Subject: Screw cap with insert for our media bottles

We fill culture media into square PETG, PC and PP laboratory bottles of 125 to 1,000 ml. We need a screw cap with a closed insert for them, 200,000 a year. Some users later draw off through tubing. They want to keep the cap and change only its middle, by hand, with no more than 80 N from a thumb. The tubing must not twist as the cap is turned.

The neck is 38-430: one right-hand start, 37.2 mm across, thread beginning 1.2 mm below the rim, shoulder 24 mm below the rim. The cap's thread is 37.6 mm in major diameter, 4.23 mm in pitch, round and 1.2 mm deep. Bores run from 26 to 30 mm. The flat of the rim that all our bottles share lies between 30 and 34.5 mm diameter. One cap must seal them all.

Our crates and capping heads take a cap up to 48 mm across and 38 mm high, gripped from the side at any angle. Most caps are thrown away, so please stay under 12 g.

People close caps to about 2 N m, and strong hands reach 3 N m. Cold, the cap should hold 0.5 bar above or below atmosphere, and it must come off in one piece against that vacuum. It goes through the autoclave on the PC and PP bottles, 20 minutes at 121 °C, and is washed with detergent, 70% ethanol or dilute bleach. Whatever touches the medium must drain and wipe clean.

We aim to pay 0.40 euro a cap, with tooling paid separately. We understand you are a general plastics house, with a toolroom, machining, printing, moulding, forming and welding, a clean room, and outside suppliers for rubber, film and metal parts.

## Design

**What the neck and the hands impose**

1. **Clamp load.** The thread's mean radius is 18.2 mm and its lead angle is 4.23 / (2π × 18.2), or 2.1°. With friction of 0.2 (11.3°) and a bearing radius of about 15 mm under the top, 2 N m gives 2,000 / (18.2 × tan 13.4° + 0.2 × 15) = 270 N. 3 N m gives 410 N. The lead angle is far below the friction angle, so the cap does not unscrew itself. Polypropylene relaxes under load, though, and the clamp load left after storage has to be measured.

2. **Pressure load.** On a seal of 32.2 mm diameter, 0.5 bar makes 0.05 × π × 16.1² = 41 N. Inside pressure takes this off the clamp load. Vacuum puts it on whatever lifts the middle when the cap is opened.

**A middle that stands still while the grip turns**

3. **Two pieces.** A one-piece cap twists the tubing and cannot change its middle. I use an open-top collar with thread and grip, and a closed insert that swivels in it.

4. **The insert enters from below.** Its flange lies under the collar's top, and four lugs catch above the hole. If it entered from above, the lugs would carry the 270 N clamp load, and a catch that a thumb can release holds only about 70 N. A retaining nut would be a third piece to pay for. From below, the lugs carry only the vacuum.

5. **Friction decides which piece turns.** Two rings under the collar's top, at 27.5 and 31.2 mm diameter, bear on the flange. Both lie inside the 32.2 mm seal. With like friction the rim has the longer lever, so the insert should stand still and the seal be pressed without being scrubbed. That is not shown for a wet rim.

**One seal for bores from 26 to 30 mm**

6. **A lip on the rim's face.** A plug in the bore would have to span 4 mm of variation. A separate gasket adds a piece, a pocket to clean and cost. I mould a round-nosed lip on the insert, on a 32.2 mm circle. Its nose is 0.6 mm wide. With the cap 0.5 mm off centre it reaches radii of 15.3 to 16.9 mm, within the shared flat of 15 to 17.25 mm.

7. **A flange that springs, then is backed.** The flange thins from 0.9 to 0.7 mm, and its top falls away at 6° from the middle of the inner ring. The outer ring therefore starts 0.16 to 0.23 mm clear. I estimate that 140 N bends the flange 0.18 mm at 20 MPa. Then the outer ring lands close to the lip and takes the rest. Without it, 410 N would scale that to 59 MPa, above polypropylene's yield of about 30 MPa.

8. **Shoulder clearance.** The lip first touches with the rim 22.9 mm above the skirt's edge. I estimate 0.4 mm of spring in flange and collar when tight. That makes 23.3 mm, so the skirt clears the 24 mm shoulder by 0.7 mm.

**A catch that a thumb can work**

9. **Closed wall, small catch.** Slit fingers would spring easily but leak. The boss keeps an unbroken 0.7 mm wall, and the lugs span 26.6 mm against a 26.2 mm hole, which is 0.2 mm a side. I estimate 33 N on each lug as it passes, with the wall giving 0.15 mm and the collar 0.05 mm.

10. **Forces.** The hole narrows upward at about 6°, so pushing in takes 4 × 33 × tan(6.4° + 11.3°) = 42 N; I allow 45 N. Below its crest each lug has a shoulder at 35° to the axis. Its crest and the hole's edge are rounded, so the slope eases as the wall yields, and I estimate 70 N to push the insert out. The boss stands 4.5 mm above the collar, within the 38 mm height, so the thumb stays above the collar's top for the 3.5 mm that frees the lugs.

11. **Hollow boss.** Filling it would add about 3 g and break the 12 g limit. The top is 1.5 mm thick in the middle, under the thumb, and thins to 0.8 mm near the wall. At 0.5 bar a fully clamped top puts 0.05 × 12.3² / 8 = 0.95 N mm per mm into the wall. That is 16 MPa at its thinnest, the 0.6 mm left at the shallow lines beside each lug.

**Grip, skirt and material**

12. **Ribs, not wings.** A gripper that arrives at any angle needs an even surface. Thirty round ribs stand 0.8 mm proud of a 41.3 mm body, above a smooth 43.1 mm band. Wings would suit only some angles.

13. **Lead-in.** The mouth is 39 mm across with a 0.6 mm chamfer, so it centres on the 37.2 mm neck before the threads meet. The cap then takes 9.6 / 4.23 = 2.3 turns to tight.

14. **Medical polypropylene for both.** It bears 121 °C, detergent, ethanol and bleach. Polyethylene is too soft at that heat, and polycarbonate suffers from repeated steam. The collar is white and the insert is left natural.

**Making 200,000 pairs**

- **Collar:** injection moulded. At an estimated 20 s cycle, four cavities need about 280 hours a year. Jumping the thread off the core would stretch its 35.2 mm crests by 2.4 mm, or 7%, so the core unscrews. This asks for a thread that runs out at the ceiling, rings and hole that are round about the axis, and twelve notches inside the skirt's edge by which a toothed stripper ring stops the collar from turning. Ribs and band have 0.5° of draft.
- **Insert:** injection moulded, parted at the flange's edge. One core forms the whole wetted side, so no parting line crosses the lip. Four slides free the lug shoulders. The gate is in the middle of the top, and the even wall brings the melt to the lip as a ring.
- **Bought parts:** none.

**Putting the pair together**

1. Let the mouldings shrink for a day, then gauge thread, lip, hole and lugs.
2. Stand the insert, boss up, on a post that supports it inside and clears the lip.
3. Press the collar down over it until all four lugs click through. The 33.1 mm flange passes the thread crests with 1.05 mm a side.
4. Check that it swivels, leak-test samples on a reference neck, and bag.

**Against the brief**

- Across, 48 mm: met, 43.1 mm.
- Height, 38 mm: met, 34.0 mm with the insert raised.
- Mass, 12 g: met, about 10 g.
- 38-430 thread: met by its sizes.
- Shoulder: 0.7 mm clear at 2 N m by estimate; to be tested at 3 N m.
- All bores from 26 to 30 mm: met for the lip's position; tightness to be tested.
- Tubing does not twist: to be tested. The insert swivels freely, but when tight the rim's lever is only 7 to 10% longer than the rings', so a wet rim could let it turn. Friction at rim and rings has to be measured wet before release; if the rim loses, the outer ring must move inward and the flange's stress be worked out again, as the lugs leave the inner ring no room. An insert with a tubing port is not in the model yet.
- Side grip at any angle: met on the ribs. A head must not grip the boss, which only spins.
- 80 N thumb limit: to be tested; estimates are 45 N in and 70 N out.
- 2 to 3 N m: to be tested.
- 0.5 bar either way: to be tested. It is no pressure vessel.
- Opening against vacuum: 41 N on lugs that I estimate hold 50 to 75 N; to be tested.
- Autoclave on the bottle: open. It needs the cap resting on the neck, thread disengaged, and tightened cold, which you have yet to agree to. Hot polypropylene creeps, and a sealed bottle collapses as it cools. Repeated cycles are to be tested.
- Cleaning: met. The wetted side is smooth, has 0.8 mm radii in its inside corners, opens downward and has no pocket or glue, and the insert pushes out for washing.
- 200,000 a year: met by estimate, with four cavities and at most 280 mould hours for each piece.
- 0.40 euro: not costed. Resin, mould hours, assembly and leak tests have to be priced before release. Two pieces, one resin, no gasket and a snap assembly serve it.

The main weak spot is the 0.2 mm catch. Small errors in hole or lugs change both thumb force and hold. In proportion, 0.03 mm more a side takes 70 N to 80 N, and 0.04 mm less takes 50 N to 40 N, below the vacuum's 41 N. Tolerances for both must be worked out before the moulds are cut, and each piece gauged to its own, since users change the insert.

design.py (build123d, millimetres) builds the pieces and their assembly, and ends with product, the parts list, where each made piece names the folder of its shop programs. Its other words: bodies: what moves as one, the first standing still; joins: how the copies of a body hold; joints: a tree, each at 0 in the pose drawn; holds_by: the pair that keeps a setting, or hand, or load; lifted: off the floor for this move; flexible: thin and springy; stops: copies that meet at the end of a range; order: each copy with the way it comes from, and how far; show: about six seconds of the product at work; comes_out: pulls right out; bends: pressed aside as the other moves; yearly: how many are made in a year; spec: the ratings, loads, sizes and flows of such a product; turn: leaves its place by turning.

FILE: design.py
"""38-430 ribbed screw cap: an open-top collar, and a closed insert that snaps into it, swivels and seals the bottle."""
from math import radians, sqrt, tan

from build123d import *


MATERIAL = "PP medical"
DRAFT = 0.5
SLOPE = tan(radians(DRAFT))
INSIDE_R, CEILING_R = 0.4, 1.2  # inside corners, and that under the collar's loaded top
UP = (Align.CENTER, Align.CENTER, Align.MIN)

# The bottle's finish: 38-430, one start, right hand, 24 from rim to shoulder
THREAD_D, PITCH = 37.6, 4.23  # 38-430 cap thread, round and 1.2 deep, drawn plain
THREAD_FROM = 12.5  # it runs out at the ceiling, so that the core can unscrew
NECK_START = 1.2  # from the rim down to the neck's thread
SEAL_D = 32.2  # middle of the narrowest 38-430 rim, 30 to 34.5, so it seals on any bore from 26 to 30

# Collar
BAND_D, BAND_H = 43.1, 8.9
COVE_W, COVE_H, COVE_R = 0.9, 0.7, 1
GRIP_D, GRIP_H = 41.3, 29  # between the ribs, at the band; height of the top's outer edge
COLLAR_H = 29.5  # the top rises toward the hole
RIBS, RIB_R, RIB_PROUD, RIB_BLEND = 30, 1, 0.8, 0.3
HOLE_D, HOLE_EDGE_R, EDGE_R = 26.2, 0.6, 0.2
HOLE_Z = 28.8  # below this the hole widens at 6 degrees, as the lugs' lead-in
CEILING_Z = 27
# Two rings bear on the insert's flange. Both lie inside the seal, so the rim holds the insert still
THRUST_D, BACKING_D = 27.5, 31.2
THRUST_Z, RING_W, RING_ROOT_W = 25.7, 0.6, 0.8  # tight on a bottle, the skirt clears its shoulder by 0.7
MOUTH_D, MOUTH_H, MOUTH_CHAMFER, MOUTH_CONE_H = 39, 8, 0.6, 2  # plain lead-in for the neck
NOTCHES, NOTCH_W, NOTCH_H, NOTCH_D, NOTCH_R, NOTCH_DRAFT = 12, 2.5, 0.8, 41.4, 0.3, 3  # inside the skirt's edge

# Insert: z = 0 is the top of its flange
BOSS_D, BOSS_H, BOSS_R = 26, 8.3, 1.1
WALL = 0.7  # the same all round; under a passing lug's 33 N it gives 0.15, and the collar 0.05
TOP_T, TOP_FLAT_D, TOP_EDGE_T = 1.5, 14, 0.8  # thick under the thumb and the gate, thinning to the wall
BEND_R, ROOT_R = 0.8, 0.5  # corners of the wetted side, and of the wall on the flange
LUGS, LUG_W, LUG_SPAN = 4, 4.7, 26.6  # they catch 0.2 a side, all that a closed wall bears
LUG_KNEE_Z, LUG_CREST_Z, LUG_LAND, LUG_SHOULDER = 4.1, 4.4, 0.4, 35  # the shoulder's angle is to the axis
LUG_KNEE_R, LUG_R, LUG_END_R, LUG_BLEND = 0.5, 0.7, 0.2, 0.3
LUG_FROM_Z, LUG_TO_Z = 1.5, 7.2  # where its foot and its ramp run out, in the middle of the wall
LUG_CROWN_R = 10.5  # rounder than the hole, so that its ends don't dig in
PANEL_W, SCORE_Z, SCORE_R, SCORE_DEPTH = 8, 2, 0.3, 0.1
# The flange is a dished spring: 140 N on the lip bends it 0.18, then the backing ring takes the load over
FLANGE_ROOT_T, FLANGE_EDGE_T, DISH = 0.9, 0.7, 6
LIP_DROP, LIP_ROOT_W, LIP_R = 2.8, 0.9, 0.3  # its edge turns down into the one seal, a round-nosed lip
FLANGE_D = SEAL_D + LIP_ROOT_W  # passes the thread's crests of 35.2

THREAD = {"male": False, "d": THREAD_D, "pitch": PITCH, "from": [0, 0, THREAD_FROM], "to": [0, 0, CEILING_Z]}


def radius_of(point):
    return Vector(point.X, point.Y).length


def round_corners(sketch, corners, radius):
    fillet([sketch.vertices().sort_by_distance(corner)[0] for corner in corners], radius)


def boss_radius(z):
    return BOSS_D / 2 - z * SLOPE


def flange_z(radius):
    """Of the flange's top, which falls away from the middle of the thrust ring."""
    return (THRUST_D / 2 - radius) * tan(radians(DISH))


def make_collar():
    grip_r, hole_r, bore_r, mouth_r = GRIP_D / 2, HOLE_D / 2, THREAD_D / 2, MOUTH_D / 2
    ledge_r = BAND_D / 2 - BAND_H * SLOPE

    # A notch, by which the mould's stripper ring holds the collar while the core unscrews
    with BuildPart() as notch:
        with BuildSketch():
            Rectangle(NOTCH_W, NOTCH_W, align=(Align.MAX, Align.CENTER))
        extrude(amount=NOTCH_H, taper=NOTCH_DRAFT)
        fillet(notch.edges() - notch.edges().group_by(Axis.Z)[0], NOTCH_R)

    with BuildPart() as collar:
        # Ribbed grip
        with BuildSketch(Plane.XY.offset(BAND_H)) as grip:
            Circle(grip_r)
            with PolarLocations(grip_r + RIB_PROUD - RIB_R, RIBS, start_angle=90):
                Circle(RIB_R)
            fillet(grip.vertices().group_by(radius_of)[0], RIB_BLEND)
        extrude(amount=COLLAR_H - BAND_H, taper=DRAFT)

        # Crowned top with a soft edge
        with BuildSketch(Plane.XZ):
            Polygon((hole_r, COLLAR_H), (ledge_r, GRIP_H), (ledge_r, COLLAR_H), align=None)
        revolve(axis=Axis.Z, mode=Mode.SUBTRACT)
        crown = collar.faces().filter_by(GeomType.CONE).sort_by(lambda face: face.bounding_box().min.Z)[-1]
        fillet([edge for edge in crown.edges() if radius_of(edge @ 0.5) > bore_r], EDGE_R)

        # Smooth band, with a cove at the foot of the ribs
        with BuildSketch(Plane.XZ):
            with BuildLine():
                band = Polyline((ledge_r - COVE_W, BAND_H + COVE_H), (0, BAND_H + COVE_H), (0, 0),
                                (BAND_D / 2, 0), (ledge_r, BAND_H))
                RadiusArc(band @ 1, band @ 0, COVE_R)
            make_face()
        revolve(axis=Axis.Z)

        # Inside: mouth, 38-430 thread at its major diameter, ceiling with the backing and thrust rings, hole
        roots = [((BACKING_D + RING_ROOT_W) / 2, CEILING_Z), ((BACKING_D - RING_ROOT_W) / 2, CEILING_Z),
                 ((THRUST_D + RING_ROOT_W) / 2, CEILING_Z)]
        backing, thrust = ([((d + RING_W) / 2, THRUST_Z), ((d - RING_W) / 2, THRUST_Z)] for d in (BACKING_D, THRUST_D))
        with BuildSketch(Plane.XZ) as room:
            Polygon((0, 0), (mouth_r + MOUTH_CHAMFER, 0), (mouth_r, MOUTH_CHAMFER), (mouth_r - MOUTH_H * SLOPE, MOUTH_H),
                    (bore_r, MOUTH_H + MOUTH_CONE_H), (bore_r, CEILING_Z), roots[0], *backing, *roots[1:], *thrust,
                    (hole_r, HOLE_Z), (hole_r, COLLAR_H), (0, COLLAR_H), align=None)
            round_corners(room, [(bore_r, CEILING_Z)], CEILING_R)
            round_corners(room, roots, INSIDE_R)
        revolve(axis=Axis.Z, mode=Mode.SUBTRACT)
        fillet(collar.edges().filter_by(GeomType.CIRCLE).sort_by(Axis.Z)[-1], HOLE_EDGE_R)

        with PolarLocations(NOTCH_D / 2, NOTCHES, start_angle=180 / NOTCHES):
            add(notch.part, mode=Mode.SUBTRACT)
    return collar.part


def make_insert():
    seal_r, crest_r, wall_r, ceiling_z = SEAL_D / 2, LUG_SPAN / 2, BOSS_D / 2 - WALL, BOSS_H - TOP_T
    edge_r, lip_r = FLANGE_D / 2, seal_r - LIP_ROOT_W / 2
    top_corner, root = (boss_radius(BOSS_H), BOSS_H), (BOSS_D / 2, 0)
    bends = [(TOP_FLAT_D / 2, ceiling_z), (boss_radius(BOSS_H) - WALL, BOSS_H - TOP_EDGE_T),
             (wall_r, -FLANGE_ROOT_T), (lip_r, flange_z(lip_r) - FLANGE_EDGE_T)]
    nose = [(seal_r + side * LIP_R, -LIP_DROP) for side in (-1, 1)]

    # A lug: a long ramp above, a short shoulder below that eases into the wall, round ends
    crest = [(crest_r, LUG_CREST_Z), (crest_r, LUG_CREST_Z + LUG_LAND)]
    knee = (crest_r - (LUG_CREST_Z - LUG_KNEE_Z) * tan(radians(LUG_SHOULDER)), LUG_KNEE_Z)
    with BuildPart() as lug:
        with BuildSketch(Plane.XZ) as tooth:
            Polygon((wall_r + WALL / 2, LUG_FROM_Z), knee, *crest, (wall_r + WALL / 2, LUG_TO_Z), align=None)
            round_corners(tooth, crest, LUG_R)
            round_corners(tooth, [knee], LUG_KNEE_R)
        revolve(axis=Axis((crest_r - LUG_CROWN_R, 0, 0), (0, 0, 1)))
        Box(LUG_SPAN, LUG_W, BOSS_H, align=(Align.MIN, Align.CENTER, Align.MIN), mode=Mode.INTERSECT)
        ends = lug.faces().filter_by(Plane.XZ)
        fillet([edge for end in ends for edge in end.edges().sort_by(SortBy.LENGTH)[:-1]], LUG_END_R)

    # The line down each side of a lug's panel follows the wall's draft, and runs out at the top
    with BuildPart() as scores:
        score_x = sqrt((boss_radius(SCORE_Z) + SCORE_R - SCORE_DEPTH) ** 2 - (PANEL_W / 2) ** 2)
        with Locations([(score_x, side * PANEL_W / 2, SCORE_Z) for side in (1, -1)]):
            Cone(SCORE_R, SCORE_R + BOSS_H * SLOPE, BOSS_H, align=UP)

    with BuildPart() as insert:
        # Boss, dished flange and sealing lip
        with BuildSketch(Plane.XZ.rotated((0, 0, 180 / LUGS))) as section:
            Polygon((0, BOSS_H), (0, ceiling_z), *bends, *nose, (edge_r, flange_z(edge_r)), (THRUST_D / 2, 0),
                    root, top_corner, align=None)
            round_corners(section, [top_corner], BOSS_R)
            round_corners(section, [root], ROOT_R)
            round_corners(section, bends, BEND_R)
            round_corners(section, nose, LIP_R)
        revolve(axis=Axis.Z)

        with PolarLocations(0, LUGS):
            add(lug.part)
        wall = insert.faces().filter_by(lambda face: len(face.inner_wires()) == LUGS)[0]
        fillet(wall.inner_wires().edges(), LUG_BLEND)
        with PolarLocations(0, LUGS):
            add(scores.part, mode=Mode.SUBTRACT)
    return insert.part


if __name__ == "__main__":
    assembly = Compound(children=[
        Location((0, 0, 0)) * make_collar(),  # Collar-1
        Location((0, 0, THRUST_Z)) * make_insert(),  # Insert-1
    ])

# The insert's travel, down from the thrust ring
PLAY = 0.75  # the lugs' shoulders meet the edge of the hole
CREST = HOLE_Z - THRUST_Z - LUG_CREST_Z - LUG_LAND  # their crests are in its narrowest place
RAMP = (LUG_SPAN - HOLE_D) / (THRUST_D - RING_W - HOLE_D) * (HOLE_Z - THRUST_Z)  # their way along its lead-in
OUT = THRUST_Z + BOSS_H  # the boss has left the skirt

# The collar's turn on the bottle, in degrees from where the threads meet
TOUCH_Z = THRUST_Z - LIP_DROP  # the lip meets the bottle's rim
SQUEEZES = 0, 0.3, 0.4  # of flange and collar together: as it touches, as the backing ring lands, and tight
TOUCHING, BACKED, SEATED = (round((TOUCH_Z + squeeze - NECK_START - THREAD_FROM) / PITCH * 360) for squeeze in SQUEEZES)

SNAP = ["Insert-1", "Collar-1"]
ON_RIBS = [GRIP_D / 2, 0, (BAND_H + GRIP_H) / 2]

product = {
    "name": "38-430 ribbed screw cap with closed insert",
    "yearly": 200000,
    "pieces": {
        "Collar": {"folder": "collar", "material": MATERIAL, "finish": "white plastic", "threads": [THREAD]},
        "Insert": {"folder": "insert", "material": MATERIAL, "finish": "clear", "flexible": True},
    },
    "bodies": {"collar": ["Collar-1"], "insert": ["Insert-1"]},
    "joins": [[*SNAP, "snap"]],  # it keeps the insert captive, but free to turn and with play
    "joints": [{"name": "swivel", "type": "turn-slide", "on": "collar", "moves": "insert", "at": [0, 0, THRUST_Z],
                "axis": [0, 0, 1], "range": {"slide": [-OUT, 0], "turn": [-360, 360]},
                "holds_by": "hand", "comes_out": True, "lifted": True}],
    "stops": [{"joint": "swivel.slide", "at": 0, "between": SNAP}],
    "bends": [SNAP],
    "order": [{"put": ["Insert-1"]}, {"put": ["Collar-1"], "from": [0, 0, 1], "travel": OUT + 2}],
    "show": [{"move": {"swivel.turn": 360}, "seconds": 3},
             {"move": {"swivel.slide": -OUT}, "seconds": 1.5},
             {"move": {"swivel.slide": 0}, "seconds": 1.5}],
    "spec": {
        "size": [BAND_D, BAND_D, OUT], "grams": 10,
        "mates": [["Collar-1", "38-430 cap"]],
        # It is autoclaved resting on the neck with the thread disengaged, which vents the bottle, and tightened cold
        "wetted": ["Insert-1"], "meets": ["water", "ethanol", "bleach", "autoclave"], "range_c": [0, 121],
        "loads": [{"in": "Insert-1", "bar": 0.5}],
        "acts": [
            {"act": "snap insert in", "joint": "swivel.slide", "from": -OUT, "to": 0, "grip": "Insert-1",
             "at": [0, 0, OUT - TOP_T], "hold": "Collar-1", "by": [SNAP], "source": "worked",
             "curve": [[-OUT, 0], [CREST - RAMP, 0], [CREST, 45], [(CREST - PLAY) / 2, -10], [-PLAY, 0], [0, 0]]},
            {"act": "swivel insert", "joint": "swivel.turn", "from": 0, "to": 360, "grip": "Insert-1",
             "at": [BOSS_D / 2, 0, OUT - BOSS_R], "hold": "Collar-1", "by": [SNAP], "source": "worked",
             "curve": [[0, 0.1], [360, 0.1]]},
            {"act": "screw cap on", "mate": "38-430 neck", "from": 0, "to": SEATED, "grip": "Collar-1",
             "at": ON_RIBS, "hold": "bottle", "by": [SNAP, "thread friction", "sealing lip on the rim"],
             "source": "closing torque of 38 mm caps; the rest worked",
             "curve": [[0, 20], [TOUCHING, 30], [BACKED, 1000], [SEATED, 1900]]},
            {"act": "screw cap off", "mate": "38-430 neck", "from": SEATED, "to": 0, "grip": "Collar-1",
             "at": ON_RIBS, "hold": "bottle", "by": [SNAP, "thread friction", "sealing lip on the rim"],
             "source": "usual share of the closing torque",
             "curve": [[SEATED, 1100], [BACKED, 600], [TOUCHING, 30], [0, 20]]},
            {"act": "push insert out", "joint": "swivel.slide", "from": 0, "to": -OUT, "grip": "Insert-1",
             "at": [0, 0, OUT], "hold": "Collar-1", "by": [SNAP], "source": "worked",
             "curve": [[0, 0], [-PLAY, 0], [(CREST - PLAY) / 2, 70], [CREST, 30], [CREST - RAMP, 0], [-OUT, 0]]},
        ],
    },
}
